Subject: Folding camera quadcopter for our online shop

Hello,

We sell small gadgets online and want a folding mini quadcopter with a camera, for beginners who fly in the living room and the garden. We plan on 200,000 a year. It is a cheap product: price decides the sale, and one return eats the profit on several others.

With the propellers turning it should be no more than 140 mm wide and 140 mm long. Folded, it must fit a space of 90 x 70 x 40 mm in our parcel box. It must weigh less than 50 g with its battery. It should hold its height by itself, draw about 9 W in hover and fly for 0.11 hours on a 3.7 V battery. It must still climb when the battery is down to 3.5 V. A live VGA picture on the phone is enough, and control should reach 25 m.

Most returns of such things come from knocks in the post and from first crashes, so it has to survive falls of 1.5 m onto a hard floor. Customers must be able to change the battery and a damaged propeller at home without tools. The battery must not go in the wrong way, and it must be plain which propeller belongs where. One push of a button has to stop all the rotors, whatever the software is doing.

The battery is charged outside the craft with our stock USB lead, which ends in three flat blades, 0.6 x 2.2 mm, at 2.5 mm pitch. Our parcels go by air, so the battery has to pass UN 38.3.

The factory is an ordinary toy maker. It has a toolroom, metal presses, plastics moulding, printing, painting and assembly lines, and regular suppliers of electronics, motors, cells, springs, fasteners, foam and packaging.

Kind regards,
Product manager

## Design

### What four small rotors must lift

The limit is 50 g. I budget 41 g and work the lift at 44 g, so each rotor carries 11 g in hover and needs about half as much again to climb on a tired battery. A 1.5 m fall brings 0.044 x 9.81 x 1.5 = 0.65 J to whichever corner lands first, usually an arm or a propeller. The other loads come from hands: folding, pulling the battery, pressing the button.

### Rotor size against the folded box

The rotors stand 76 mm apart across and 73 mm fore and aft, with 48 mm propellers: 124 x 121 mm over the tips. Their inner edges pass 14 mm from the centre line, just outside the 13.5 mm half width of the waist.

Going to the 140 mm limit would allow 56 mm propellers, and ideal hover power falls with diameter, by 14%. But the arms would grow by 4.8 and 4.4 mm. Folded, the motor axes on each side lie only 12.5 mm apart, and their pods take 12.3 mm of that, so the pivots would have to part by about 9 mm. The length over the blades would then be 73 + 4.5 + 9 + 56 = 142.5 mm. The smaller propeller stays.

The arms turn on upright pins into the waist, the front pair by 120° and the rear pair by 114°. Level pins would put every landing on the fold's stops. With the blades turned in, the folded craft measures 80 x 63 x 34 mm. Ring guards would protect the blades, but the folded motor axes lie up to 21.8 mm out; a ring of 25 mm radius there makes the craft 94 mm wide. Fixed rings are out, which leaves bare blades at 28,300 rpm among beginners in a living room. Guards that clip on by hand and come off for folding must go round the discs, and over them beside the button. They may weigh 3 g in all, 44 less 41, and what they cost in lift is to be tested.

### Direct drive and the cell behind it

Each rotor sits directly on a bought 7 x 16.5 mm coreless motor, 15,000 rpm/V and 1.1 ohm. Four at 1.2 A, with the electronics, take 5 A and lose 0.5 V in the supply, so the speed is (3.7 - 0.5 - 1.2 x 1.1) x 15,000 = 28,200 rpm, or 28,300 before rounding. At 0.7 mN m that is 2.1 W on each shaft. If half of it becomes useful lift, a 48 mm disc gives 17 g, and four give nearly 70 g. A geared motor wants the larger propeller that I have just ruled out, plus a gear pair and a second shaft at every corner.

I estimate 2.4 A in hover: 8.9 W, and 2.4 x 0.11 = 0.26 Ah a flight. A 0.32 Ah pouch cell covers that, and at 30C it can give 9.6 A. Four blocked rotors would draw about 9.7 A, so the pack's own board cuts off between 7.5 and 9.2 A, above the 5.8 A of full throttle on a full cell.

### Arms that stay open and give way in a crash

An arm is two mouldings that close round the motor. Its upright pod ends in a foot, so there is no separate landing gear. The root turns on a 3 mm post of the bottom shell, with 0.05 mm of play above and below, which lets the rotor move about 0.3 mm up or down.

A starting motor twists the arm with up to 1.85 mN m. A steel spring and ball at each hinge would hold it, but that means 800,000 sets a year to buy and fit. Instead, a leaf moulded into the bottom shell carries a tooth that clicks into notches in the root. Unbent, the tooth would reach 0.2 mm into one flank, and so it pushes the open arm against its stop. I estimate that the arm starts to move at 7 mN m and clicks out at 20 to 30, so it folds by a finger, and should give way when a front arm is hit from ahead or a rear arm from behind. A hit from the side presses an arm against its stop and gets no such relief.

### Two shells and six screws

The body parts at the height of the arms. Four 1.4 x 5 mm screws go through the top shell into the pivot posts, closing the body and keeping the arms on. The posts rise 0.8 mm above the arms, so a tight screw cannot clamp them. A separate chassis under a cover would add a moulding and its mass. The power button is a disc cut free in the top shell, on a thin neck.

### A battery that goes in one way

A loose cell behind a door puts a soft pouch in the customer's hands and leaves a door to lose. I give the cell its own welded case, which slides in from the tail. Chamfered lower edges pass ribs in the bay only one way up, and the tail plate's finger tab keeps it from going in backwards. A sprung ridge in the bay's floor should let go at about 5 N. The socket takes the blades of the charging lead, and a header with the same blades waits in the craft. The cell has 0.95 mm to swell into, filled by foam.

### Propellers changed by hand

A screwed hub needs a tool, so the bore grips the 1 mm shaft with three small ribs. Clockwise propellers carry one raised bar and anticlockwise ones two, repeated under each corner of the body. Bars 0.15 mm high, black on black, would not be plain, so the clockwise pair is moulded in orange, and one printing pass puts a 4 mm orange dot on the top shell beside each of its two corners. The model notes the dots but doesn't draw them. PA6 lets a blade bend where a brittle plastic would snap.

### Boards and leads

The flight board, 23.6 x 59 x 0.8 mm, lies above the battery. It carries the controller, motion and pressure sensors, radio and four motor switches; foam keeps draught off the pressure sensor, which holds the height. A 31 mm wire, a quarter wave at 2.4 GHz, is the antenna. Camera and Wi-Fi board sit in the nose, the Wi-Fi board over vents. The motor leads run inside the arms, round the pivots, and end in keyed plugs with a loop of slack for the fold. Every push of the button also holds the controller in reset, and resistors then turn the motors off.

### Moulding 200,000 sets

Shells, arms and battery case are ABS, which is tough, springs well enough for the leaves and welds by ultrasound. The windows are PC. Walls are about 1 mm. Every mould is a plain two-plate one without slides, so hooks and leaves have openings beneath them, and the taller shut-offs lean by 3° or more. Each arm half serves left and right, which makes four arm mouldings in place of eight. The circuit boards are etched and machine-placed, and the foam pads die-cut.

### Assembly and repair

Motors go into the lower arm halves, leads are laid, and the upper halves snap on. Camera and Wi-Fi board enter the bottom shell, then the arms, then the flight board with two screws and its plugs. The top shell, with its windows glued in, closes with four screws. The battery slides in and the propellers go on last. For repair, four screws and a plug free a complete arm.

### Check against the brief

- **Size:** met without the guards, 124 x 121 mm open against 140 x 140, and 80 x 63 x 34 mm folded against 90 x 70 x 40, if the customer turns the blades in. The guards have 8 mm to spare on each side when open. In the parcel the folded craft leaves them a layer only 6 mm high, 40 less 34; whether all four fit there or need a place of their own is to be worked out.
- **Mass under 50 g:** 41 g estimated, up to 44 g with the guards; to be weighed.
- **Power and flight time at 3.7 V:** 8.9 W, with 0.06 Ah left after 0.11 h, on estimated current; to be tested with the guards on.
- **Climb at 3.5 V:** an estimated 64 g of lift for 44 g, less what the guards take; to be tested.
- **Height hold, VGA picture, 25 m reach:** to be tested. The Wi-Fi board relies on the rotors' wash for cooling, so it switches off after a minute at rest.
- **Falls of 1.5 m:** to be tested, with and without the guards, and folded in the parcel. The bare blades, the arms' stops under a hit from the side, and the 0.2 mm barb that holds each motor cap are the weak spots; what the 0.65 J does to each has to be worked out first. A hard rebound may throw the battery out. So may a landing on the rear propellers: the catch holds 40 times the battery's weight, too little if the craft stops within 1500 / 40 = 38 mm. Its ridge needs a holding face steeper than 40°, but a hand must still be able to pull the battery out.
- **Battery and propellers changed without tools:** neither needs one, but the pull that each takes is to be tested.
- **Battery one way only:** met. The ribs pass only edges chamfered by 1.0 mm: the case's lower ones have 1.3 mm, the lid's 0.3 mm, and the bay leaves 0.2 mm of play in height. Backwards, the tab hangs 2.65 mm below the case and meets the bay's floor.
- **Plain which propeller belongs where:** the orange pair goes to the corners with the orange dots and the black pair to the other two, and blades and corners carry matching bars as well; to be tested with beginners. Neither colour nor bars prevent a wrong fit.
- **Stop button:** the circuit turns the rotors off while the button is down; to be tested. After release it is the restarted program that leaves them off, so the circuit still needs a latch that does this without it. The button's rim is only about 19 mm from the rear rotor discs, so the finger comes close to them and relies on the guards, and only removing the battery isolates everything.
- **Charging lead:** its three blades fit the socket, which has 0.6 mm slots at 2.5 mm pitch; the order of its poles and the charging are to be tested. The socket is the same both ways round, so a lead turned over would swap plus and minus. I have to ask the buyer how the lead's housing is shaped, and give the case a key to match.
- **UN 38.3:** to be tested.
- **Volume and low price:** the processes suit 200,000 a year; not costed.

The firmer catch, the latch for the stop button and the key for the charging lead are still to be designed, and one need is missed outright: the blades are still bare among beginners. The guards' shape over the discs, their grip on the craft and their strength within 0.75 g apiece have yet to be worked out, as has their place in the parcel. The model that follows doesn't have them, and without them I won't release it.

design.py (build123d, millimetres) builds the pieces and their assembly, and ends with product, the parts list, where each made piece names the folder of its shop programs. Its other words: bodies: what moves as one, the first standing still; joins: how the copies of a body hold; joints: a tree, each at 0 in the pose drawn; after: joints that move first; holds_by: the pair that keeps a setting, or hand, or load; stops: copies that meet at the end of a range; followers: pushed along until they touch; cables: drawn only; order: each copy with the way it comes from, and how far; show: about six seconds of the product at work; comes_out: pulls right out; limbs: a latch, tab or flap that bends as part of its piece; yearly: how many are made in a year; spec: the ratings, loads, sizes and flows of such a product; drives: what moves each axis; balances: it walks, flies, swims or balances. Part 1 of 2:

FILE: design.py
"""Folding mini camera quadcopter: x to the right, y toward the nose, z up from the feet."""
import functools
import math

from build123d import *


# ---- Axes
ROTOR_X, ROTOR_Y = 38, 36.5
FRONT_ARM, REAR_ARM = 21.3, 19.5  # pivot to rotor
FRONT_SWEEP, REAR_SWEEP = 34, -24  # the open right arms, from +x
FRONT_FOLD, REAR_FOLD = -120, 114  # swing of the right arms into the waist
BLADE_ANGLE = {"front right": 49, "front left": 76, "rear left": 3, "rear right": -12}

# ---- Shells. Outlines are right halves, (x, y) or (x, y, corner radius), at the seam.
WALL = 1.05
DRAFT, RIB_DRAFT = 1.5, 0.6
SHUT_OFF = 3  # the lean of an opening's edges, along which the mould's halves shut on each other
INSIDE_R, INSIDE_CORNER_R, RIB_R = 0.5, 0.75, 0.2  # fillets between walls, in the upright corners that these run round, and at the roots of ribs
SEAM, BELLY = 21.4, 10.2
FLOOR = BELLY + WALL
WAIST = 13.5
TAIL_Y, TAIL_CORNER_Y, TAIL_R = -42.6, -41.1, 80
NOSE_Y = 33.6
CROWN, CROWN_Y = 31.1, -3  # highest point of the back
CROWN_LONG_R, CROWN_CROSS_R = 400, 180
BEVEL_X, BEVEL_SLOPE, BEVEL_END_Y = 10.5, 0.36, 4  # the spine's shoulders fall away toward the tail
RIDGE_X, RIDGE_W, RIDGE_H = 9.4, 4, 0.45  # the head's sides step up to a ridge that runs into each horn
TAIL_ROUND, EDGE_ROUND, BELLY_ROUND = 2.0, 0.5, 2.4
HEAD = [(19.3, 10.9, 0.7), (18.3, 20.2, 8), (17.0, 29.5, 1.2), (10.4, 37.1, 0.7), (8.5, NOSE_Y, 1.2), (0, NOSE_Y + 0.3, 80)]
NECK_Y = 5.4
CANOPY = [(0, TAIL_Y, TAIL_R), (WAIST, TAIL_CORNER_Y), (WAIST, NECK_Y), *HEAD]
CHIN = [(11, NECK_Y - 2.4), *HEAD]
KEEL_NOSE_Y = 33.0
KEEL = [(0, TAIL_Y, TAIL_R), (WAIST, TAIL_CORNER_Y), (WAIST, 28, 5), (9, KEEL_NOSE_Y, 4)]
REAR_LUGS = [(9, -41.3), (15.9, -41.0, 3.5), (19.9, -35.1, 1.5), (23.8, -33.4, 1.7), (26.3, -28.2, 4), (21.5, -22.7, 6), (11, -16.6)]
FRONT_LUGS = [(14, 16.0), (23.8, 19.8, 3.5), (26.4, 24.6, 3.5), (23.0, 29.9, 5), (13, 29.7)]
LUG_TOP, LUG_KNEE = 26.8, 25.1
REAR_BEVEL, FRONT_BEVEL = 1.3, 2.1  # how far the upper lugs' facets lean in
REAR_UNDER, FRONT_UNDER, CHIN_UNDER = (18.0, 0.8), (17.6, 0.4), (18.0, 0.6)  # underside and its chamfer
DIMPLE, DIMPLE_D, DIMPLE_DEPTH = (16.6, 25.6), 0.8, 0.1  # x and z on the head's rear walls
VENT_X, VENT_Y, VENT_W = (1.4, 4.2, 7), (22.6, 29), 1.2  # under the video board; its warm air leaves between the front lugs

# ---- Arms and hinges
ARM_W, ARM_BOTTOM, ARM_TOP = 6, 19.2, 23.3
PLAY, JAW_PLAY, POST_PLAY = 0.2, 0.05, 0.1  # round the root, above and below it, and across its bore
JAW_LOW, JAW_HIGH = ARM_BOTTOM - JAW_PLAY, ARM_TOP + JAW_PLAY  # the gap between the lugs
ROOT_R, WIRE_ROOM_R, SLEEVE_R = 4.0, 3.1, 2.45  # the sleeve is the whole bearing, and keeps the leads off the post
POST_D, POST_TOP, POST_DRAFT, PIVOT_BOSS_D = 3.0, 24.1, 0.55, 6
SCREW_D, PILOT_D, SCREW_HOLE_D, COUNTERBORE_D = 1.4, 1.1, 1.6, 3.1  # ST 1.4 thread-forming screw
SCREW_HEAD_D, SCREW_HEAD_H, SCREW_SEAT = 2.7, 1.15, POST_TOP + WALL
SCREW_L, PILOT_DEPTH = 5, 4.8  # 2 diameters of full thread in the ABS
LEAD_IN, SLIP = 0.3, 0.1  # SLIP: the gap on each side of what is only laid in
DETENT, PRELOAD = 0.7, 0.2  # how far the unbent tooth reaches into the root's rim, and into the flank on which it rests
FLANK, TOOTH_R, TOOTH_HALF = 32, 0.45, 30  # slope of the notches' flanks; the tooth's nose and half angle
# The leaves turn an open arm against its stop: it starts to move at 7 mN m, four times what a starting motor gives, and clicks out at 20 to 30 mN m.
# So it folds by a finger, and in a crash before it breaks. The leaves then bear about 30 MPa, and under a third of that at rest.
LEAVES = {"front": (11.5, 2.1, 1.35), "rear": (9, 1.5, 1.25)}  # length, and thickness at root and tip
LEAF_BACK, LEAF_GAP, LEAF_TIP, LEAF_LOW, LEAF_HIGH = WAIST + 0.9, 0.3, 0.8, 18.1, 21.3
JAW_END_Y = 11.1  # where the head's wall stops the folded front arm
WIRE_WINDOW = 48  # half angle of the opening behind the root
SPINE_W, SPINE_BEYOND = 2.4, 2.2  # a rib in each arm half, from the sleeve to beyond the peg
NIB_X, NIB_D, NIB_GAP = 5, 1.2, 0.5  # a nib on each side of it pinches a lead
PEG_D, PEG_FIT, PEG_L = 1.2, 0.08, 1.8  # a round peg that crushes three ribs in its hole

# ---- Pods
CAP_D, CAP_TOP, CAP_OPENING_D = 10.2, 27.9, 5
CAP_RIB_W, CAP_RIB_R = 3.6, 5.35
FLANGE_R, FLANGE_TOP = 5.25, 22.2  # a low flange on each side of the seam
CUP_D, CUP_BOTTOM, COLLAR_Z = 9.4, 6.2, 20.6
HEEL_D, HEEL_Z, FOOT_D = 5.4, 3.9, 2.9
SLOT_W, SLOT_TOP = 1.6, 14.2
SLOT_INNER_R, SLOT_BEVEL_R = 3.3, 3.7  # at a slot's top: how far it reaches in, and where the bevel of its inner edges starts
DUCT_W, DUCT_R = 3.3, 5.15
GROOVE_W, GROOVE_R = 1.3, 4.12
CLIP_R, CLIP_T, CLIP_LOW, CLIP_HALF = 5.15, 0.95, 18.7, 43  # the loop that holds the cap down: inside radius, thickness, lower edge, half angle
CLIP_WINDOW_HALF = 29
RAMP_ANGLE, RAMP_HALF, RAMP_R, RAMP_TOP = 33, 6, 6.4, 24
BARB, BARB_Z, BARB_HALF, BARB_PLAY = 0.2, 19.8, 10, 0.1  # the loop opens so far at 5 N without a set, and would yield at 0.25

# ---- Motors: 716 coreless, 7 x 16.5 with a 1.0 shaft
MOTOR_D, CAN_L, END_CAP_T, SHAFT_D, SHAFT_OUT = 7, 16.5, 0.6, 1.0, 5
MOTOR_Z = 9.5
SEAT_FIT, SEAT_L, SEAT_RIBS = 0.1, 2.8, 6  # crush ribs grip the can

# ---- Propellers. Rows: radius, chord in plan, rise from trailing to leading edge, thickness
HUB_D, HUB_LOW, HUB_TOP, BLADE_Z = 3.7, 27.6, 34.2, 31.8
HUB_FIT, HUB_PLAY, HUB_RIB_HALF = 0.08, 0.06, 12  # the shaft crushes three ribs in the bore: tight at any scatter, and a hand still changes a propeller
BLADE = [(0.8, 2.8, 2.2, 0.9), (3, 3.6, 2.3, 0.85), (6, 4.9, 2.4, 0.8), (10, 6.4, 2.35, 0.75), (14, 7.0, 2.0, 0.7),
         (18, 6.3, 1.35, 0.65), (21, 4.9, 0.85, 0.62), (22.8, 3.5, 0.5, 0.6), (24, 2.0, 0.25, 0.4)]
AEROFOIL = [(0, 0), (0.07, 0.6), (0.2, 0.95), (0.4, 1), (0.6, 1), (0.8, 0.8), (1, 0)]  # share of the chord from the leading edge, share of the thickness
BLADE_EDGE, CAMBER = 0.2, 0.05
MARK_R, MARK_L, MARK_W, MARK_H, MARK_PITCH = 7.8, 3.4, 0.5, 0.15, 1.5

# ---- Button, windows, camera
BUTTON_Y, BUTTON_D, BUTTON_SLOT, BUTTON_NECK, BUTTON_ROOT_Y = -8.1, 8.3, 0.8, 4.7, -14.4
BUTTON_PIN_D, BUTTON_GAP, NECK_T, NECK_L = 1.6, 0.15, 0.6, 1.6  # the neck is thinned from below
SYMBOL_D, SYMBOL_W, SYMBOL_DEPTH = 6, 0.6, 0.2
# The windows' sides lean by SHUT_OFF, so the tail window is 0.6 wider at its foot than at its top
TAIL_WINDOW = (12, 27.3, 43, 38.3)  # width at its shelf, top, and how far its face and its pegs lie from the middle
NOSE_WINDOW = (13.8, 25.6, 34.4, 29.8)
WINDOW_T, WINDOW_GAP, WINDOW_LEDGE = 1.05, 0.15, 0.9
WINDOW_PEG_X, WINDOW_PEG_D, WINDOW_BOSS_D, GLUE_GAP = 3, 1.6, 2.6, 0.1
LENS_Z, LENS_D, CAMERA_W, CAMERA_T = 16.6, 5.5, 7, 3.2
HOLDER_W, HOLDER_Y, HOLDER_L, EAR_X = 9.4, 30.6, 4, 6.2
VIDEO_W, VIDEO_H, VIDEO_T, VIDEO_Y = 21, 11, 0.8, 24.2
FLAT_SOCKET = (7, 1.2, 3)  # for the camera's cable, at the video board's top edge and open upward

# ---- Battery
CASE_W, CASE_LOW, CASE_HIGH, CASE_WALL = 21.9, FLOOR + 0.1, 21.2, 0.9
LID_T = 1
CASE_RIM, CASE_FLOOR = CASE_HIGH - LID_T, CASE_LOW + CASE_WALL
DIRECTOR_W, DIRECTOR_H = 0.4, 0.3  # the ridge under the lid that melts in the weld
ENTRY, ENTRY_ANGLE = 0.5, 30  # the chamfers under the case's nose and on the bay's sill
CASE_FACE_Y, CASE_FRONT, CASE_R, END_PLATE_T, END_PLATE_LOW = -43.7, 17.5, 1.6, 1.1, 10.8
GRIP_W, GRIP_TIP_W, GRIP_LOW = 8.4, 5, 8.7
BAY_X, BAY_ROOF, BAY_MOUTH_Y = 11.15, 21.3, -39.8
JAMB_Y, JAMB_SLOPE = -41.2, 5  # the parting line runs down the mouth's jambs, from outside at the seam to inside at the sill
RAIL_Y, RAIL_L, RAIL_X = [BUTTON_Y + k * 16 for k in (-1, 0, 1)], 2, 9.6  # the middle pair carries the switch
KEY, KEY_INSIDE, KEY_Y = 1.3, 0.75, -37  # the case's lower edges are chamfered, so it goes in one way up only
RIB_TOP, RIB_T = 18.8, 1.3
CATCH_W, CATCH_ROOT_Y, CATCH_Y = 11, 4.5, 12.7  # the tongue in the bay's floor, and the rear foot of its ridge
CATCH_H, CATCH_LAND, CATCH_HOLD, CATCH_SPAN = 0.85, 0.3, 40, 6  # the ridge: height, top, slope of the front face, which holds, width
# The catch lets go at about 5 N, 40 times the battery's weight, and clicks in at 2 N
CATCH_RAMP = CATCH_H / math.tan(math.radians(ENTRY_ANGLE))  # its lead-in, toward the tail
CATCH_L = CATCH_RAMP + CATCH_LAND + CATCH_H / math.tan(math.radians(CATCH_HOLD))
CELL_W, CELL_L, CELL_T, CELL_FRONT = 19, 30, 7, 9.6  # 701930 pouch cell, far enough forward to balance the craft between its rotors
CELL_POCKET, CELL_PAD, PAD_R = 31, (14, 20, 1.4), 1  # the pad fills the 0.95 that the cell may swell by
CELL_TAB_X, CELL_TAB_W, CELL_TAB_T, CELL_LAP = 6, 3, 0.15, 3.6  # its nickel tabs, and how far they lie on their lands
CONTACT_W, CONTACT_H, CONTACT_R, CONTACT_Y = 19.4, 7.5, 1.5, 11.5  # the protection board, upright in the case
PLUG_Z = CASE_FLOOR + CONTACT_H / 2
PLUG_PITCH, PLUG_W, PLUG_H, PLUG_REACH = 2.5, 7.6, 3.6, 3.6  # 2.5 mm blade battery connector
KNIFE_T, KNIFE_H, TAIL_D, PIN_HOLE_D, LAND_D = 0.6, 2.2, 1.0, 1.2, 1.8  # its contact blades, their solder tails, and the boards' holes and lands
HEADER_Y, HEADER_W, HEADER_T = 19.2, 8.2, 3

# ---- Flight board
BOARD_Z, BOARD_T, BOARD_X, BOARD_REAR, BOARD_FRONT, BOARD_R = 22.4, 0.8, 11.8, -34, 25, 1.5
BOARD_TOP = BOARD_Z + BOARD_T
BOARD_POST, BOARD_POST_D = (9.5, 19.7), 3.2
SOCKET_X, SOCKET_Y, VIDEO_SOCKET_Y = 8.3, {"front": 6.5, "rear": -14}, 13.4
SOCKET_PITCH, SOCKET_H, SOCKET_BACK, SOCKET_MOUTH, PLUG_FACE, SOCKET_WIRE_Z = 1.2, 1.5, 2.0, 2.5, 2.1, 0.9  # Pico-EZmate 78171
SWITCH_BODY, SWITCH_H, SWITCH_TRAVEL = (4.2, 3.2, 1.7), 2.5, 0.15  # PTS810 tactile switch
BAROMETER, SENSOR_PAD = (0, 6.4), (6, 5, 3)
ANTENNA, ANTENNA_HOLE_D = (6.4, -26.2), 0.9
WIRE_D, LOOP_R, LOOP_Y, LOOP_Z = 0.55, 2.5, 1.6, 2.4  # the motor leads and their slack loops over the board

ON_BASE = (Align.CENTER, Align.CENTER, Align.MIN)


def polar(r, angle, about=(0, 0)):
    return about[0] + r * math.cos(math.radians(angle)), about[1] + r * math.sin(math.radians(angle))


def lean(height, angle):
    return abs(height) * math.tan(math.radians(angle))


# The right hinges: arm length, pivot, open direction, swing
HINGES = {
    "front": (FRONT_ARM, polar(-FRONT_ARM, FRONT_SWEEP, (ROTOR_X, ROTOR_Y)), FRONT_SWEEP, FRONT_FOLD),
    "rear": (REAR_ARM, polar(-REAR_ARM, REAR_SWEEP, (ROTOR_X, -ROTOR_Y)), REAR_SWEEP, REAR_FOLD),
}
PIVOTS = [(side * pivot[0], pivot[1]) for _, pivot, _, _ in HINGES.values() for side in (1, -1)]


# ---------------------------------------------------------------- Shapes that the pieces share
def whole(half):
    """A right half outline and its mirror image, anticlockwise."""
    return [*half, *((-p[0], *p[1:]) for p in reversed(half) if p[0])]


def profile(points, z, inset=0.0, least_r=0.2):
    """The face inside an anticlockwise outline at height z, moved in by inset; its rounded corners keep least_r."""
    corners = []
    for a, b, c in zip(points[-1:] + points, points, points[1:] + points[:1]):
        u, v = (Vector(b[:2]) - Vector(a[:2])).normalized(), (Vector(c[:2]) - Vector(b[:2])).normalized()
        corner = Vector(b[:2]) + Vector(-u.Y - v.Y, u.X + v.X) * (inset / (1 + u.dot(v)))
        radius = max(b[2] - math.copysign(1, u.cross(v).Z) * inset, least_r) if len(b) > 2 else 0
        corners.append((corner, radius))
    with BuildSketch() as sketch:
        Polygon(*(corner for corner, _ in corners), align=None)
        for corner, radius in corners:
            if radius:
                fillet(sketch.vertices().sort_by_distance(corner)[0], radius)
    return sketch.face().moved(Location((0, 0, z)))


def stack(points, *levels, least_r=0.2):
    """A ruled solid through one outline at several (height, inset)."""
    return Solid.make_loft([profile(points, z, inset, least_r).outer_wire() for z, inset in levels], ruled=True)


def tapered(*rectangles):
    """A ruled solid through level rectangles (x0, x1, y0, y1, z)."""
    return Solid.make_loft([Wire.make_polygon([(x0, y0, z), (x1, y0, z), (x1, y1, z), (x0, y1, z)]) for x0, x1, y0, y1, z in rectangles], ruled=True)


def block(x0, x1, y0, y1, z0, z1, draft=0.0):
    """A box with its sizes at z0; the sides lean in toward z1 by the draft."""
    (x0, x1), (y0, y1), off = sorted((x0, x1)), sorted((y0, y1)), lean(z1 - z0, draft)
    if not draft:
        return Solid.make_box(x1 - x0, y1 - y0, abs(z1 - z0), Plane((x0, y0, min(z0, z1))))
    if z1 < z0:
        x0, x1, y0, y1, z0, z1, off = x0 + off, x1 - off, y0 + off, y1 - off, z1, z0, -off
    return Solid.make_wedge(x1 - x0, z1 - z0, y1 - y0, off, off, x1 - x0 - off, y1 - y0 - off, Plane((x0, y1, z0), (1, 0, 0), (0, -1, 0)))


def flared(x0, x1, y0, y1, z0, z1, angles):
    """A box with its sizes at z0; the sides at x0, x1, y0 and y1 lean out toward z1, each by its own angle."""
    left, right, rear, front = (lean(z1 - z0, angle) for angle in angles)
    return tapered((x0, x1, y0, y1, z0), (x0 - left, x1 + right, y0 - rear, y1 + front, z1))


def pin(x, y, d, z0, z1, draft=0.0):
    """An upright round with diameter d at z0; it narrows toward z1 by the draft."""
    plane = Plane((x, y, z0), (1, 0, 0), (0, 0, math.copysign(1, z1 - z0)))
    return Solid.make_cone(d / 2, d / 2 - lean(z1 - z0, draft), abs(z1 - z0), plane) if draft else Solid.make_cylinder(d / 2, abs(z1 - z0), plane)


def turned(points, x=0.0, y=0.0, half_angle=180, about=0):
    """(radius, height) points revolved about an upright axis, half_angle to each side of a direction."""
    face = Face(Wire.make_polygon([(r, 0, z) for r, z in points]))
    return Solid.revolve(face, 2 * half_angle, Axis.Z).moved(Location((x, y, 0), about - half_angle))


def corner_fill(x, z, size, y0, y1, beyond):
    """A prism along y whose 45 degree face cuts size off the lower right corner (x, z); it runs on outward to x = beyond, and a little downward."""
    section = [(x - size - 0.3, z - 0.3), (beyond, z - 0.3), (beyond, z + size), (x, z + size)]
    return Solid.extrude(Face(Wire.make_polygon([(u, y0, v) for u, v in section])), (0, y1 - y0, 0))


def both(*solids):
    """Features of the right side, and the same on the left."""
    return [s for solid in solids for s in (solid, solid.mirror(Plane.YZ))]


def back_height(x, y):
    """The arched top of the canopy."""
    beyond = abs(x) - BEVEL_X
    shoulder = (beyond + math.hypot(beyond, 1)) / 2 * BEVEL_SLOPE * (max(BEVEL_END_Y - y, 0) / (BEVEL_END_Y - TAIL_Y)) ** 2
    ridge = math.tanh(2 * (abs(x) - RIDGE_X) / RIDGE_W) * RIDGE_H / 2 * max(y - BEVEL_END_Y, 0) / (NOSE_Y - BEVEL_END_Y)
    return CROWN - (y - CROWN_Y) ** 2 / (2 * CROWN_LONG_R) - x * x / (2 * CROWN_CROSS_R) - shoulder + ridge


@functools.cache
def under_back(depth):
    """All that lies deeper than depth under the arched top."""
    sections = []
    for y in range(-44, 41, 12):
        arch = [Vector(x, y, back_height(x, y) - depth) for x in range(-22, 23, 2)]
        feet = [Vector(p.X, y, BELLY) for p in (arch[-1], arch[0])]
        sections.append(Wire([Edge.make_spline(arch, parameters=list(range(len(arch)))), *Wire.make_polygon([arch[-1], *feet, arch[0]], close=False).edges()]))
    return Solid.make_loft(sections)


@functools.cache
def top_form(inset):
    """The top shell as solids: its outside (inset 0), or the room within a wall of that thickness."""
    low, high = SEAM - inset, CROWN + 1
    foot = inset - lean(inset, DRAFT)
    with BuildPart() as canopy:
        add(stack(whole(CANOPY), (low, foot), (high, inset + lean(high - SEAM, DRAFT)), least_r=INSIDE_CORNER_R if inset else 0.2))
        add(under_back(inset), mode=Mode.INTERSECT)
        back = canopy.faces().sort_by(Axis.Z)[-1]
        fillet([e for e in back.edges() if e.center().Y < TAIL_CORNER_Y + 2], TAIL_ROUND - inset)
        if inset in (0, WALL):
            back = canopy.faces().sort_by(Axis.Z)[-1]
            fillet([e for e in back.edges() if e.center().Y > TAIL_CORNER_Y + 4], INSIDE_R if inset else EDGE_ROUND)
    knee = (LUG_KNEE - inset * 0.4, inset + lean(LUG_KNEE - SEAM, DRAFT))
    return [canopy.part.solid(), *(stack(whole(half), (low, foot), knee, (LUG_TOP - inset, bevel + inset * 0.45)) for half, bevel in ((REAR_LUGS, REAR_BEVEL), (FRONT_LUGS, FRONT_BEVEL)))]


@functools.cache
def bottom_form(inset):
    """The bottom shell as solids, keel first: its outside (inset 0), or the room within a wall of that thickness."""
    rim = (SEAM + inset, inset - lean(inset, DRAFT))
    with BuildPart() as keel:
        add(stack(whole(KEEL), (BELLY + inset, inset + lean(SEAM - BELLY - inset, DRAFT)), rim))
        fillet([e for e in keel.faces().sort_by(Axis.Z)[0].edges() if e.center().Y > TAIL_CORNER_Y + 4], BELLY_ROUND - inset)
    trays = []
    for half, (under, chamfer_size) in ((REAR_LUGS, REAR_UNDER), (FRONT_LUGS, FRONT_UNDER), (CHIN, CHIN_UNDER)):
        floor = JAW_LOW - WALL + inset if inset else under + chamfer_size
        side = inset + lean(SEAM - floor, DRAFT)
        trays.append(stack(whole(half), *([] if inset else [(under, side + chamfer_size)]), (floor, side), rim))
    return [keel.part.solid(), *trays]


def jaws(z0, z1):
    """The room that the four arms sweep between the lugs; its two flanks are their stops."""
    rooms = []
    for end, (length, pivot, sweep, fold) in HINGES.items():
        first, last = sorted((sweep, sweep + fold))
        flanks = polar(ARM_W / 2, first - 90, pivot), polar(ARM_W / 2, last + 90, pivot)
        reach = length - CAP_D / 2
        with BuildPart() as room:
            with BuildSketch(Plane.XY.offset(z0)):
                Polygon(pivot, flanks[0], polar(reach, first, flanks[0]), polar(reach, (first + last) / 2, pivot), polar(reach, last, flanks[1]), flanks[1], align=None)
                with Locations(pivot):
                    Circle(ROOT_R + PLAY)
                if end == "front":
                    with Locations((pivot[0] - ROOT_R - 0.5, JAW_END_Y)):
                        Rectangle(ROOT_R + 1, pivot[1] - JAW_END_Y, align=Align.MIN)
            extrude(amount=z1 - z0)
        rooms.append(room.part.solid())
    return both(*rooms)


def tooth_way(end):
    """From a right pivot to its tooth: opposite the middle of the swing, so that one arm serves left and right."""
    _, _, sweep, fold = HINGES[end]
    return 180 + sweep + fold / 2


def leaf(end):
    """A right hinge's detent leaf, which lies along y and is rooted toward the waist: the x of its tooth's nose, the y of its root and tip, and its way along y."""
    x, y = polar(ROOT_R - DETENT + TOOTH_R, tooth_way(end), HINGES[end][1])
    way = math.copysign(1, y)
    return x + TOOTH_R, y - way * LEAVES[end][0], y + way * LEAF_TIP, way


def detent_leaf(end):
    """The leaf tapers, so that it bends evenly. It is drawn unbent, with its tooth PRELOAD into the flank that it presses on."""
    pivot, (_, root_t, tip_t), (_, root, tip, way) = HINGES[end][1], LEAVES[end], leaf(end)
    face = pivot[0] - ROOT_R - LEAF_GAP
    apex = polar(ROOT_R - DETENT + TOOTH_R - TOOTH_R / math.sin(math.radians(TOOTH_HALF)), tooth_way(end), pivot)
    with BuildPart() as spring:
        with BuildSketch(Plane.XY.offset(ARM_BOTTOM)) as tooth:
            Polygon(apex, *(polar(3.5, tooth_way(end) + side * TOOTH_HALF, apex) for side in (-1, 1)), align=None)
            fillet(tooth.vertices().sort_by_distance((*apex, 0))[0], TOOTH_R)
            with Locations((face - 0.5, (root + tip) / 2)):
                Rectangle(ROOT_R, abs(tip - root), align=(Align.MIN, Align.CENTER), mode=Mode.INTERSECT)
        extrude(amount=LEAF_HIGH - ARM_BOTTOM)
        with BuildSketch(Plane.XY.offset(LEAF_LOW)):
            Polygon(*[(LEAF_BACK, root), (LEAF_BACK + root_t, root), (face, pivot[1]), (face, tip), (face - tip_t, tip)][::int(way)], align=None)
        extrude(amount=LEAF_HIGH - LEAF_LOW)
        # The tooth's top is bevelled, so that the arm pushes it aside as it goes on the post
        add(turned([(0, LEAF_HIGH - 0.7), (ROOT_R - DETENT - 0.1, LEAF_HIGH - 0.7), (ROOT_R, LEAF_HIGH + 0.1), (0, LEAF_HIGH + 0.1)], *pivot), mode=Mode.SUBTRACT)
    return spring.part.solid()


def notch(angle, side):
    """A V in the rim of a root at the origin. It lies to that side of a tooth at this angle, so that the tooth rests on one flank and turns the arm against its stop."""
    depth = (TOOTH_R - PRELOAD) / math.cos(math.radians(FLANK))
    past = 0.3
    apex = (ROOT_R - DETENT + TOOTH_R - depth - lean(past, FLANK), side * past)
    with BuildPart() as cut:
        with BuildSketch(Plane.XY.offset(ARM_BOTTOM - 1)) as plan:
            Polygon(*[apex, polar(2.5, side * (FLANK - 90), apex), polar(2.5, side * TOOTH_HALF * 1.5, apex)][::side], align=None)
            fillet(plan.vertices().sort_by_distance((*apex, 0))[0], 0.2)
        extrude(amount=SEAM - ARM_BOTTOM + 2)
    return cut.part.solid().rotate(Axis.Z, angle)


def marks(count, x, y, z0, z1):
    """One or two bars along x, about a point."""
    return [block(x - MARK_L / 2, x + MARK_L / 2, y + off - MARK_W / 2, y + off + MARK_W / 2, z0, z1) for off in ((k - (count - 1) / 2) * MARK_PITCH for k in range(count))]


def blade_section(r, chord, rise, thick, hand):
    """A cambered aerofoil across the blade at radius r; hand 1 turns anticlockwise."""
    top, under = ([Vector(r, hand * chord * (0.5 - u), BLADE_Z + rise * (0.5 - u) + 4 * u * (1 - u) * CAMBER * chord + side * (BLADE_EDGE + full * (thick - BLADE_EDGE)) / 2)
                   for u, full in AEROFOIL] for side in (1, -1))
    steps = [u for u, _ in AEROFOIL]
    return Wire([Edge.make_spline(top, parameters=steps), Edge.make_line(top[-1], under[-1]), Edge.make_spline(under, parameters=steps), Edge.make_line(under[0], top[0])])


def entry_chamfer(y, z, along, up):
    """What a lead-in takes off an edge across the battery's way at (y, z); the material lies toward along in y and toward up in z."""
    run = ENTRY / math.tan(math.radians(ENTRY_ANGLE))
    section = [(y - along * run, z + up * 2 * ENTRY), (y - along * run, z - up * ENTRY), (y + along * 2 * run, z - up * ENTRY)]
    return Solid.extrude(Face(Wire.make_polygon([(-BAY_X, u, v) for u, v in section])), (2 * BAY_X, 0, 0))


def end_face(y, half, depth):
    """Outline of a piece that closes the tail: its face is curved like the tail and stands at y; depth is its thickness at the sides."""
    slope = (TAIL_CORNER_Y - TAIL_Y) / WAIST
    return [(0, y, 0.9 * min(half / slope, TAIL_R)), (half, y + half * slope), (half, y + half * slope + depth)]


def pilot(x, y, top):
    """The hole for a thread-forming screw, with its lead-in."""
    return turned([(0, top - PILOT_DEPTH), (PILOT_D / 2, top - PILOT_DEPTH), (PILOT_D / 2, top - LEAD_IN), (SCREW_D / 2 + 0.05, top), (0, top)], x, y)


def peg(x, y, d, top, length):
    """A peg that hangs from a shoulder, with a lead-in at its tip."""
    return turned([(0, top - length), (d / 2 - 0.2, top - length), (d / 2, top - length + LEAD_IN), (d / 2, top), (0, top)], x, y)


# ---------------------------------------------------------------- Body
def pane_back(width, face):
    """How far the back of a window's pane lies from the middle."""
    return -end_face(-face, width / 2, WINDOW_T)[-1][1]


def window_notches():
    """The top shell's openings for the tail and the nose window: one for the pane, and a narrower one for its shelf."""
    notches = []
    for (width, top, face, pegs), turn in ((TAIL_WINDOW, 180), (NOSE_WINDOW, 0)):
        pane, shelf = width / 2 + WINDOW_GAP - lean(WALL + WINDOW_GAP, SHUT_OFF), width / 2 + WINDOW_GAP - WINDOW_LEDGE
        notches += [cut.rotate(Axis.Z, turn) for cut in (
            flared(-pane, pane, pane_back(width, face) - SLIP, face + 0.5, top + WINDOW_GAP, SEAM - 1, (SHUT_OFF, SHUT_OFF, RIB_DRAFT, SHUT_OFF)),
            block(-shelf, shelf, pegs + 1.5, face, top + WINDOW_GAP, SEAM - 1, -RIB_DRAFT))]
    return notches


def counterbores():
    return [pin(x, y, COUNTERBORE_D, SCREW_SEAT, LUG_TOP + 1) for x, y in PIVOTS]


def make_top_shell():
    button_z = back_height(0, BUTTON_Y)
    with BuildPart() as shell:
        add(top_form(0))
        add(top_form(WALL), mode=Mode.SUBTRACT)
        add(jaws(SEAM - 1, JAW_HIGH), mode=Mode.SUBTRACT)
        # Ledges behind the windows' edges take a finger's push
        for (width, _, face, _), way in ((TAIL_WINDOW, -1), (NOSE_WINDOW, 1)):
            back = pane_back(width, face)
            ledge = block(width / 2 - WINDOW_LEDGE, width / 2 + RIB_T + WINDOW_GAP, way * (back + 0.5), way * (back - SLIP - RIB_T), CROWN, SEAM, RIB_DRAFT)
            add(both((ledge & top_form(WALL / 2)[0]).solid()))
        add(window_notches(), mode=Mode.SUBTRACT)
        # Pivot bosses: each takes the tip of its post, and the screw's head bears over it
        add([pin(x, y, PIVOT_BOSS_D, LUG_TOP - 0.7, JAW_HIGH, RIB_DRAFT) for x, y in PIVOTS])
        add(counterbores(), mode=Mode.SUBTRACT)
        socket = POST_D / 2 + 0.02
        add([turned([(0, JAW_HIGH), (socket + LEAD_IN, JAW_HIGH), (socket, JAW_HIGH + LEAD_IN), (socket, POST_TOP), (SCREW_HOLE_D / 2, POST_TOP),
                     (SCREW_HOLE_D / 2, SCREW_SEAT), (0, SCREW_SEAT)], x, y) for x, y in PIVOTS], mode=Mode.SUBTRACT)
        # Button: a horseshoe slot, the neck as its spring, the power sign, and the pin on the switch
        with BuildSketch(Plane.XY.offset(button_z - 2)):
            with Locations((0, BUTTON_Y)):
                Circle(BUTTON_D / 2 + BUTTON_SLOT)
                Rectangle(BUTTON_NECK + 2 * BUTTON_SLOT, BUTTON_Y - BUTTON_ROOT_Y, align=(Align.CENTER, Align.MAX))
                Circle(BUTTON_D / 2, mode=Mode.SUBTRACT)
                Rectangle(BUTTON_NECK, BUTTON_Y - BUTTON_ROOT_Y, align=(Align.CENTER, Align.MAX), mode=Mode.SUBTRACT)
        extrude(amount=3, mode=Mode.SUBTRACT)
        add(block(-BUTTON_NECK / 2 - BUTTON_SLOT, BUTTON_NECK / 2 + BUTTON_SLOT, BUTTON_ROOT_Y, BUTTON_ROOT_Y + NECK_L, button_z - 2, button_z, DRAFT) & under_back(NECK_T), mode=Mode.SUBTRACT)
        with BuildSketch(Plane.XY.offset(button_z - SYMBOL_DEPTH - 0.05)):
            with Locations((0, BUTTON_Y)):
                Circle(SYMBOL_D / 2)
                Circle(SYMBOL_D / 2 - SYMBOL_W, mode=Mode.SUBTRACT)
                Rectangle(5 * SYMBOL_W, SYMBOL_D, align=(Align.CENTER, Align.MIN), mode=Mode.SUBTRACT)
                Rectangle(SYMBOL_W + 0.1, SYMBOL_D / 2 + 0.2, align=(Align.CENTER, Align.MIN))
        extrude(amount=1, mode=Mode.SUBTRACT)
        add(pin(0, BUTTON_Y, BUTTON_PIN_D, button_z - 0.7, BOARD_TOP + SWITCH_H + BUTTON_GAP, 1))
        # Pegs for the windows
        for (_, top, _, pegs), way in ((TAIL_WINDOW, -1), (NOSE_WINDOW, 1)):
            add(both(pin(WINDOW_PEG_X, way * pegs, WINDOW_BOSS_D, back_height(WINDOW_PEG_X, way * pegs) - 0.6, top, 1), peg(WINDOW_PEG_X, way * pegs, WINDOW_PEG_D, top, WALL + 0.5)))
        # Ribs that hold the flight board down on the bay's rails
        add(both(*(block(BOARD_X - 0.9, WAIST - 0.7, y - RIB_T / 2, y + RIB_T / 2, back_height(BOARD_X, y) - 0.65, BOARD_TOP + SLIP, RIB_DRAFT) for y in RAIL_Y)))
        # A dimple in each of the head's rear walls
        along = (Vector(HEAD[0][:2]) - Vector(WAIST, NECK_Y)).normalized()
        out = Vector(along.Y, -along.X, 0)
        spot = Vector(WAIST, NECK_Y, DIMPLE[1]) + along * ((DIMPLE[0] - WAIST) / along.X) - out * (lean(DIMPLE[1] - SEAM, DRAFT) + DIMPLE_DEPTH)
        add(both(Solid.make_cylinder(DIMPLE_D / 2, 0.5, Plane(spot, z_dir=out))), mode=Mode.SUBTRACT)
    return shell.part


def battery_mouth(end_y):
    """The bay's mouth between the jambs' parting line and end_y. The jambs are drafted away from that line: upward ahead of it, downward behind it."""
    def corner(side, y, z):
        parting = SEAM - (y - JAMB_Y) / lean(1, JAMB_SLOPE)
        return side * (BAY_X + lean(z - parting, RIB_DRAFT)), y, z

    section = [(JAMB_Y, SEAM), (JAMB_Y + lean(SEAM - BELLY, JAMB_SLOPE), BELLY), (end_y, BELLY), (end_y, SEAM)]
    return Solid.make_loft([Wire.make_polygon([corner(side, y, z) for y, z in section]) for side in (-1, 1)], ruled=True)


def bottom_openings():
    """The bottom shell's openings toward the seam: the inner part of the battery's mouth, and the camera's notch."""
    return [battery_mouth(BAY_MOUTH_Y), block(-HOLDER_W / 2 - SLIP, HOLDER_W / 2 + SLIP, HOLDER_Y + 0.4, NOSE_Y + 1, LENS_Z - HOLDER_W / 2, SEAM + 1, -SHUT_OFF)]


def rail_sides(y, z):
    """Where the two sides of the rail at y lie at height z; the opening under its hook is flush with them."""
    half = RAIL_L / 2 + lean(SEAM - z, SHUT_OFF)
    return y - half, y + half


def under_windows():
    """Openings in the underside: beneath each rail's hook and each detent leaf, the cores of the board's posts, and the outer part of the battery's mouth."""
    rooms = [flared(RAIL_X - 0.2, BAY_X, *rail_sides(y, BAY_ROOF), BAY_ROOF, BELLY - 0.5, (SHUT_OFF, RIB_DRAFT, SHUT_OFF, SHUT_OFF)) for y in RAIL_Y]
    for end in HINGES:
        nose, root, tip, way = leaf(end)
        rooms.append(block(WAIST, nose + 0.1, root, tip + way * 0.6, BELLY + 6, ARM_BOTTOM))
    rooms.append(pin(*BOARD_POST, 1.6, BELLY - 0.5, BOARD_Z - PILOT_DEPTH - WALL, RIB_DRAFT))
    return [*both(*rooms), battery_mouth(TAIL_Y - 1)]


def make_bottom_shell():
    foot = FLOOR - 0.3
    with BuildPart() as shell:
        add(bottom_form(0))
        add(bottom_form(WALL), mode=Mode.SUBTRACT)
        add(jaws(JAW_LOW, SEAM + 1), mode=Mode.SUBTRACT)
        add(bottom_openings(), mode=Mode.SUBTRACT)
        add(entry_chamfer(BAY_MOUTH_Y, FLOOR, 1, -1), mode=Mode.SUBTRACT)
        # Pivot posts
        tip = POST_D / 2 - lean(POST_TOP - JAW_LOW, POST_DRAFT)
        post = [(0, JAW_LOW - 0.3), (POST_D / 2, JAW_LOW - 0.3), (tip, POST_TOP - LEAD_IN), (tip - LEAD_IN, POST_TOP), (0, POST_TOP)]
        add([turned(post, x, y) for x, y in PIVOTS])
        add([pilot(x, y, POST_TOP) for x, y in PIVOTS], mode=Mode.SUBTRACT)
        # Rails: they guide the battery, hook over it, carry the flight board and locate the top shell
        inner = WAIST - WALL
        for y in RAIL_Y:
            sides = [(*rail_sides(y, z), z) for z in (foot, RIB_TOP, SEAM)]
            add(both(tapered(*((BAY_X - 0.3, x, *side) for x, side in zip((inner - 0.1, inner + 0.3, inner + 0.25), sides)))))
            with BuildSketch(Plane.XZ.offset(-y)) as hook:
                Polygon((RAIL_X, BAY_ROOF), (inner - 0.1, BAY_ROOF), (inner - 0.1, BOARD_Z - 0.5), (inner - 0.4, BOARD_Z), (RAIL_X, BOARD_Z), align=None)
                mirror(about=Plane.YZ)
            extrude(amount=RAIL_L / 2 - 0.05, both=True)
        # Cross ribs: the battery's stop and its key, the video board's slot, the camera holder's slot
        ribs = [block(HEADER_W / 2 + 0.5, WAIST, CASE_FRONT - 0.05, CASE_FRONT + RIB_T, foot, RIB_TOP, RIB_DRAFT),
                corner_fill(CASE_W / 2 + 0.3, CASE_LOW, KEY, KEY_Y, KEY_Y + RIB_T, WAIST),
                *(block(VIDEO_W / 2 - 1.2, WAIST, y, y + way * RIB_T, foot, RIB_TOP, RIB_DRAFT) for y, way in ((VIDEO_Y - SLIP, -1), (VIDEO_Y + VIDEO_T + SLIP, 1))),
                block(VIDEO_W / 2 + 2 * SLIP, WAIST, VIDEO_Y - 0.5, VIDEO_Y + VIDEO_T + 0.5, foot, PLUG_Z - 2, RIB_DRAFT),
                block(HOLDER_W / 2 + 0.3, WAIST, HOLDER_Y - RIB_T - SLIP, HOLDER_Y - SLIP, foot, LENS_Z, RIB_DRAFT)]
        add(both(*((rib & bottom_form(WALL / 2)[0]).solid() for rib in ribs)))
        add(block(-HEADER_W / 2, HEADER_W / 2, HEADER_Y + HEADER_T / 2 + SLIP, HEADER_Y + HEADER_T / 2 + SLIP + RIB_T, foot, RIB_TOP, RIB_DRAFT))
        # Posts for the flight board
        add(both(pin(*BOARD_POST, BOARD_POST_D, BOARD_Z, foot, -RIB_DRAFT)))
        add(both(pilot(*BOARD_POST, BOARD_Z)), mode=Mode.SUBTRACT)
        add(under_windows(), mode=Mode.SUBTRACT)
        # Detent leaves: each stands free in its opening, on a block that ties it to the keel's wall
        for end in HINGES:
            nose, root, _, way = leaf(end)
            add(both(block(WAIST - 0.8, nose - 0.4, root - way * 1.4, root, JAW_LOW - 0.3, LEAF_HIGH), detent_leaf(end)))
        # Battery catch: a tongue in the floor whose ridge clicks into the case; and the vents
        tip = CATCH_Y + CATCH_L + 0.1
        with BuildSketch(Plane.XY.offset(BELLY - 0.5)):
            with Locations((0, CATCH_ROOT_Y)):
                Rectangle(CATCH_W + 2 * WALL, tip + WALL - CATCH_ROOT_Y, align=(Align.CENTER, Align.MIN))
                Rectangle(CATCH_W, tip - CATCH_ROOT_Y, align=(Align.CENTER, Align.MIN), mode=Mode.SUBTRACT)
            with Locations(*((side * x, sum(VENT_Y) / 2) for x in VENT_X for side in (1, -1))):
                SlotOverall(VENT_Y[1] - VENT_Y[0], VENT_W, rotation=90)
        extrude(amount=WALL + 0.6, mode=Mode.SUBTRACT)
        crest = CATCH_Y + CATCH_RAMP
        with BuildSketch(Plane.YZ):
            Polygon((CATCH_Y, FLOOR), (CATCH_Y + CATCH_L, FLOOR), (crest + CATCH_LAND, FLOOR + CATCH_H), (crest, FLOOR + CATCH_H), align=None)
        extrude(amount=CATCH_SPAN / 2, both=True)
        # Under each lug, the mark of the propeller that belongs there
        for corner in CORNERS:
            end, side = corner_of(corner)
            (x, y), under = HINGES[end][1], (FRONT_UNDER if end == "front" else REAR_UNDER)[0]
            add(marks(1 if corner in CLOCKWISE else 2, side * (x + 1), y, under - MARK_H, under + 0.3))
    return shell.part


def window(width, top, face, pegs):
    """A pane under a shelf whose two holes are glued on the top shell's pegs; it looks toward -y, and its sides lean like its notch."""
    shelf = top - WALL
    head = whole(end_face(-face, width / 2, WINDOW_T))
    foot = whole(end_face(-face - lean(shelf - SEAM, 1), width / 2 + lean(shelf - SEAM, SHUT_OFF), WINDOW_T))
    with BuildPart() as pane:
        loft([profile(foot, SEAM), profile(head, shelf)], ruled=True)
        add(stack(head, (shelf, 0), (top, lean(WALL, SHUT_OFF))))
        add(stack(whole(end_face(0.5 - face, width / 2 - WINDOW_LEDGE, face - pegs + 0.8)), (shelf, 0), (top, lean(WALL, DRAFT))))
        bore = (WINDOW_PEG_D + GLUE_GAP) / 2
        add(both(turned([(0, shelf), (bore, shelf), (bore, top - 0.2), (bore + 0.2, top), (0, top)], WINDOW_PEG_X, -pegs)), mode=Mode.SUBTRACT)
    return pane.part


def make_tail_window():
    return window(*TAIL_WINDOW)


def make_nose_window():
    """The window of the two white lights"""
    return window(*NOSE_WINDOW)


def holder_rooms():
    pocket = CAMERA_W / 2 + SLIP
    return [block(-pocket, pocket, -pocket, pocket, HOLDER_L - WALL, -0.5, -RIB_DRAFT), pin(0, 0, LENS_D + 3 * SLIP, 0, HOLDER_L)]


def make_camera_holder():
    """A cup along z whose sides lean like its notch, with two ears that slide down behind the nose wall"""
    outline = whole([(HOLDER_W / 2 + lean(HOLDER_W, SHUT_OFF), -HOLDER_W / 2), (HOLDER_W / 2, HOLDER_W / 2)])
    with BuildPart() as holder:
        add(stack(outline, (0, 0), (HOLDER_L, lean(HOLDER_L, 1))))
        chamfer(holder.faces().sort_by(Axis.Z)[-1].edges(), 0.4)
        add(block(-EAR_X, EAR_X, 1 - HOLDER_W / 2, HOLDER_W / 2 - 1, 0, WALL, 1))
        add(holder_rooms(), mode=Mode.SUBTRACT)
    return holder.part


# ---------------------------------------------------------------- Arms and propellers
def pod_rooms(length):
    """What is hollow in a lower arm half: motor seat, wire room and groove, the beam's channel and the root."""
    seat_r, grip_r, mouth = MOTOR_D / 2 + 0.04, (MOTOR_D - SEAT_FIT) / 2, MOTOR_D / 2 + 0.14
    floor, well = CUP_BOTTOM + WALL, HEEL_D / 2 - WALL
    with BuildPart() as room:
        add(turned([(0, HEEL_Z + WALL), (well - 0.1, HEEL_Z + WALL), (well, floor), (seat_r - 0.5, floor), (seat_r - 0.4, MOTOR_Z), (seat_r, MOTOR_Z), (seat_r, MOTOR_Z + SEAT_L + 1),
                    (mouth, SEAM - LEAD_IN), (mouth + LEAD_IN, SEAM), (mouth + LEAD_IN, SEAM + 1), (0, SEAM + 1)], length))
        rib = [(grip_r, MOTOR_Z), (mouth, MOTOR_Z), (mouth, MOTOR_Z + SEAT_L + 1), (grip_r, MOTOR_Z + SEAT_L)]
        add([turned(rib, length, 0, 8, (k + 0.5) * 360 / SEAT_RIBS) for k in range(SEAT_RIBS)], mode=Mode.SUBTRACT)
        add(block(length - GROOVE_R, length - 1, -GROOVE_W / 2, GROOVE_W / 2, floor, SEAM + 1, -RIB_DRAFT))
        with BuildSketch(Plane.XY.offset(ARM_BOTTOM + WALL)):
            channel_plan(length)
            Circle(SLEEVE_R - 0.3, mode=Mode.SUBTRACT)
            Rectangle(ROOT_R, 2 * ROOT_R, align=(Align.MAX, Align.CENTER), mode=Mode.SUBTRACT)
            with Locations((NIB_X, 0)), GridLocations(0, ARM_W - 2 * WALL - 2 * NIB_GAP - NIB_D, 1, 2):
                Circle(NIB_D / 2, mode=Mode.SUBTRACT)
        extrude(amount=SEAM + 1 - ARM_BOTTOM - WALL)
        add(pin(peg_x(length), 0, PEG_D - PEG_FIT, ARM_BOTTOM, SEAM + 1))
        relief = [(PEG_D / 4, ARM_BOTTOM), (PEG_D / 2 + SLIP, ARM_BOTTOM), (PEG_D / 2 + SLIP, SEAM + 1), (PEG_D / 4, SEAM + 1)]
        add([turned(relief, peg_x(length), 0, 30, angle) for angle in (0, 120, 240)])
    return room.part


def peg_x(length):
    return (length - 3) / 2


def channel_plan(length):
    """Adds the plan of the wire channel to the open sketch: round the sleeve, along both sides of the spine, into the pod."""
    half = ARM_W / 2 - WALL
    Circle(WIRE_ROOM_R)
    Polygon((0, -half), (length - 7.5, -half), (length - 5, -GROOVE_W / 2 - 0.25), (length - 3, -GROOVE_W / 2 - 0.25),
            (length - 3, GROOVE_W / 2 + 0.25), (length - 5, GROOVE_W / 2 + 0.25), (length - 7.5, half), (0, half), align=None)
    spine_end = peg_x(length) + SPINE_BEYOND
    with Locations((spine_end / 2, 0)):
        SlotOverall(spine_end, SPINE_W, mode=Mode.SUBTRACT)


def pivot_bore():
    """It narrows upward like the post."""
    low = (POST_D + POST_PLAY) / 2
    return turned([(0, ARM_BOTTOM), (low + LEAD_IN, ARM_BOTTOM), (low, ARM_BOTTOM + LEAD_IN), (low - lean(ARM_TOP - ARM_BOTTOM, POST_DRAFT), ARM_TOP), (0, ARM_TOP)])


def flange(length, z0, z1):
    """It runs round a pod, except under the loop."""
    return turned([(CAP_D / 2 - 0.3, z0), (FLANGE_R, z0), (FLANGE_R, z1), (CAP_D / 2 - 0.3, z1)], length, 0, 178 - CLIP_HALF, 180)


def cooling_slots(length):
    """Three slots in a cup, open at the bottom. Their inner edges are bevelled more toward the foot"""
    low = CUP_BOTTOM - 0.5
    bevel = whole([(SLOT_W / 2, HEEL_D / 2), (SLOT_W / 2, SLOT_BEVEL_R), (SLOT_W / 4, SLOT_BEVEL_R + SLOT_W / 4)])
    with BuildPart() as slot:
        add(block(-SLOT_W / 2, SLOT_W / 2, SLOT_INNER_R, CUP_D / 2 + 0.2, SLOT_TOP, low, -RIB_DRAFT))
        add(stack(bevel, (low, -lean(SLOT_TOP - low, SHUT_OFF)), (SLOT_TOP, 0)))
        add(pin(0, 0, 2 * SLOT_INNER_R, SLOT_TOP, low, SHUT_OFF), mode=Mode.SUBTRACT)
    return [slot.part.solid().moved(Location((length, 0, 0), angle - 90)) for angle in (0, 120, 240)]

def lower_arm(end):
    """An arm's lower half, the same left and right."""
    length, _, _, fold = HINGES[end]
    cup_low = CUP_D / 2 - lean(COLLAR_Z - CUP_BOTTOM, RIB_DRAFT)
    with BuildPart() as arm:
        # Cup, heel and foot
        with BuildSketch(Plane.XZ) as pod:
            Polygon((0, 0), (FOOT_D / 2, 0), (FOOT_D / 2 + 0.05, HEEL_Z), (HEEL_D / 2, HEEL_Z), (HEEL_D / 2 + 0.05, CUP_BOTTOM), (cup_low, CUP_BOTTOM),
                    (CUP_D / 2, COLLAR_Z), (CAP_D / 2, COLLAR_Z), (CAP_D / 2, SEAM), (0, SEAM), align=None)
            for corner, radius in ((FOOT_D / 2, 0), 1.35), ((HEEL_D / 2, HEEL_Z), 0.6), ((cup_low, CUP_BOTTOM), 0.4):
                fillet(pod.vertices().sort_by_distance((*corner, 0))[0], radius)
        add(revolve(axis=Axis.Z, mode=Mode.PRIVATE).moved(Location((length, 0, 0))))
        add(flange(length, COLLAR_Z, SEAM))
        # Beam and root
        with BuildSketch(Plane.XY.offset(ARM_BOTTOM)):
            Circle(ROOT_R)
            Rectangle(length - 3, ARM_W, align=(Align.MIN, Align.CENTER))
        extrude(amount=SEAM - ARM_BOTTOM)
        # Wire duct, with a small knee under the beam
        add(block(length - DUCT_R - 0.15, length - 2, -DUCT_W / 2 - 0.15, DUCT_W / 2 + 0.15, ARM_BOTTOM + 0.5, CUP_BOTTOM, RIB_DRAFT))
        with BuildSketch(Plane.XZ):
            Polygon((length - DUCT_R - 1.2, ARM_BOTTOM + 0.1), (length - DUCT_R + 0.1, ARM_BOTTOM - 0.9), (length - DUCT_R + 0.1, ARM_BOTTOM + 0.1), align=None)
        extrude(amount=DUCT_W / 2, both=True)
        # Barb for the cap's loop, and the sleeve that reaches up through the upper half
        add(turned([(CUP_D / 2 - 0.3, BARB_Z), (CLIP_R + BARB, BARB_Z), (CLIP_R + BARB, COLLAR_Z), (CAP_D / 2 - 0.05, SEAM), (CUP_D / 2 - 0.3, SEAM)], length, 0, BARB_HALF))
        add(pod_rooms(length), mode=Mode.SUBTRACT)
        add(turned([(0, ARM_BOTTOM + 0.5), (SLEEVE_R, ARM_BOTTOM + 0.5), (SLEEVE_R - 0.03, ARM_TOP - 0.2), (SLEEVE_R - 0.23, ARM_TOP), (0, ARM_TOP)]))
        add(pivot_bore(), mode=Mode.SUBTRACT)
        # Two notches in the root's rim: the tooth clicks into one when the arm is open, into the other when it is folded
        add([notch(180 + side * abs(fold) / 2, side) for side in (1, -1)], mode=Mode.SUBTRACT)
        add(cooling_slots(length), mode=Mode.SUBTRACT)
    return arm.part


def cap_rooms(length):
    """What is hollow in an upper arm half: the cap between the three ribs that centre the motor, the channel, the root and its wire window."""
    roof, bore = CAP_TOP - WALL, CAP_D / 2 - WALL
    with BuildPart() as room:
        add(turned([(0, SEAM - 1), (bore, SEAM - 1), (bore - 0.1, roof), (CAP_OPENING_D / 2, roof), (CAP_OPENING_D / 2, CAP_TOP), (0, CAP_TOP)], length))
        rib = [(MOTOR_D / 2, roof + 0.1), (MOTOR_D / 2 + 0.05, SEAM + 3), (bore + 0.1, SEAM + 2), (bore + 0.1, roof + 0.1)]
        add([turned(rib, length, 0, 7, angle) for angle in (0, 120, 240)], mode=Mode.SUBTRACT)
        with BuildSketch(Plane.XY.offset(SEAM - 1)):
            channel_plan(length)
            Polygon((0, 0), polar(5, 180 - WIRE_WINDOW), (-6, 0), polar(5, 180 + WIRE_WINDOW), align=None)
        extrude(amount=ARM_TOP - WALL - SEAM + 1)
        add(pin(0, 0, 2 * SLEEVE_R + SLIP, SEAM - 1, ARM_TOP))
    return room.part


def clip_window(length):
    """The opening in the cap's loop, through which the barb stands. It is wide and deep, so that legs and bar bend together."""
    low = BARB_Z - BARB_PLAY
    return turned([(CAP_D / 2 + 0.02, low), (RAMP_R + 1, low), (RAMP_R + 1, SEAM + 0.01), (CAP_D / 2 + 0.02, SEAM + 0.01)], length, 0, CLIP_WINDOW_HALF)


def upper_arm(end):
    length = HINGES[end][0]
    with BuildPart() as arm:
        add(pin(length, 0, CAP_D, SEAM, CAP_TOP, 0.8))
        fillet(arm.edges().sort_by(Axis.Z)[-1], 0.4)
        add(flange(length, SEAM, FLANGE_TOP))
        # Beam and root
        with BuildSketch(Plane.XY.offset(SEAM)):
            Circle(ROOT_R)
            Rectangle(length - 3, ARM_W, align=(Align.MIN, Align.CENTER))
        extrude(amount=ARM_TOP - SEAM)
        # Rib up the cap, and its gusset on the beam
        add(block(length - CAP_RIB_R, length - 3, -CAP_RIB_W / 2, CAP_RIB_W / 2, ARM_TOP - 0.5, CAP_TOP, 0.8))
        with BuildSketch(Plane.XZ):
            Polygon((length - CAP_RIB_R - 2, ARM_TOP - 0.1), (length - CAP_RIB_R + 0.2, ARM_TOP - 0.1), (length - CAP_RIB_R + 0.2, ARM_TOP + 1), align=None)
        extrude(amount=CAP_RIB_W / 2 - 0.1, both=True)
        # The loop hangs from two ramps and snaps over the lower half's barb
        add(turned([(CLIP_R + LEAD_IN, CLIP_LOW), (CLIP_R + CLIP_T, CLIP_LOW), (CLIP_R + CLIP_T + 0.05, SEAM), (CLIP_R, SEAM), (CLIP_R, CLIP_LOW + 0.6)], length, 0, CLIP_HALF))
        add(clip_window(length), mode=Mode.SUBTRACT)
        ramp = [(CAP_D / 2 - 0.3, SEAM), (RAMP_R, SEAM), (RAMP_R, SEAM + 0.2), (CAP_D / 2 - 0.3, RAMP_TOP + 0.5)]
        add([turned(ramp, length, 0, RAMP_HALF, side * RAMP_ANGLE) for side in (1, -1)])
        add(cap_rooms(length), mode=Mode.SUBTRACT)
        add(peg(peg_x(length), 0, PEG_D, SEAM, PEG_L))
    return arm.part


def make_front_arm_lower():
    return lower_arm("front")


def make_rear_arm_lower():
    return lower_arm("rear")


def make_front_arm_upper():
    return upper_arm("front")


def make_rear_arm_upper():
    return upper_arm("rear")


def propeller(hand):
    shaft_top, bore = MOTOR_Z + END_CAP_T + CAN_L + SHAFT_OUT, (SHAFT_D + HUB_PLAY) / 2
    grip = (SHAFT_D - HUB_FIT) / 2
    blade = Solid.make_loft([blade_section(*row, hand) for row in BLADE])
    chord, rise, thick = ((inner + outer) / 2 for inner, outer in zip(BLADE[2][1:], BLADE[3][1:]))
    back = Location((0, 0, BLADE_Z + CAMBER * chord + thick / 2), (math.degrees(math.atan2(hand * rise, chord)), 0, 0))
    bars = [bar.moved(back) for bar in marks(1 if hand < 0 else 2, MARK_R, 0, -thick / 2, MARK_H)]
    with BuildPart() as part:
        with BuildSketch(Plane.XZ) as hub:
            Polygon((bore + LEAD_IN, HUB_LOW), (HUB_D / 2 - 0.12, HUB_LOW), (HUB_D / 2, BLADE_Z - 1.4), (HUB_D / 2, BLADE_Z + 1.4), (HUB_D / 2 - 0.03, HUB_TOP),
                    (0.3, HUB_TOP), (0, HUB_TOP - 0.2), (0, shaft_top), (bore, shaft_top), (bore, HUB_LOW + LEAD_IN), align=None)
            fillet(hub.vertices().sort_by_distance((HUB_D / 2, HUB_TOP, 0))[0], 0.35)
        revolve(axis=Axis.Z)
        rib = [(bore + 0.1, HUB_LOW + LEAD_IN), (bore, HUB_LOW + LEAD_IN), (grip, HUB_LOW + 2 * LEAD_IN), (grip, shaft_top), (bore + 0.1, shaft_top)]
        add([turned(rib, 0, 0, HUB_RIB_HALF, angle) for angle in (0, 120, 240)])
        add([solid.rotate(Axis.Z, angle) for solid in (blade, *bars) for angle in (0, 180)])
    return part.part


def make_propeller_a():
    """Clockwise: front left and rear right."""
    return propeller(-1)


def make_propeller_b():
    return propeller(1)


# ---------------------------------------------------------------- Battery
def case_plan(face_y, *rear_r):
    """Outline of the battery case, from a curved rear end, whose corners may be rounded, to its front."""
    middle, corner, _ = end_face(face_y, CASE_W / 2, 0)
    return whole([middle, (*corner, *rear_r), (CASE_W / 2, CASE_FRONT, CASE_R)])


def tray_rooms():
    """The tray's inside, the notch for its socket, and the slot for the bay's catch, whose front edge rests on the ridge's steep face."""
    with BuildPart() as inside:
        add(stack(case_plan(CASE_FACE_Y + END_PLATE_T - CASE_WALL, CASE_R), (CASE_FLOOR, CASE_WALL + lean(CASE_RIM - CASE_FLOOR, RIB_DRAFT)), (CASE_HIGH + 1, CASE_WALL - lean(LID_T + 1, RIB_DRAFT))))
        fillet(inside.faces().sort_by(Axis.Z)[0].edges(), INSIDE_R)
    socket = block(-PLUG_W / 2 - 0.1, PLUG_W / 2 + 0.1, CASE_FRONT - 2, CASE_FRONT + 0.5, PLUG_Z - PLUG_H / 2 - SLIP, CASE_HIGH, -SHUT_OFF)
    slot = block(-CATCH_SPAN / 2 - 0.5, CATCH_SPAN / 2 + 0.5, CATCH_Y, CATCH_Y + CATCH_L - lean(CASE_LOW - FLOOR, 90 - CATCH_HOLD), CASE_LOW, CASE_FLOOR + 0.5)
    return [inside.part.solid(), socket, slot]
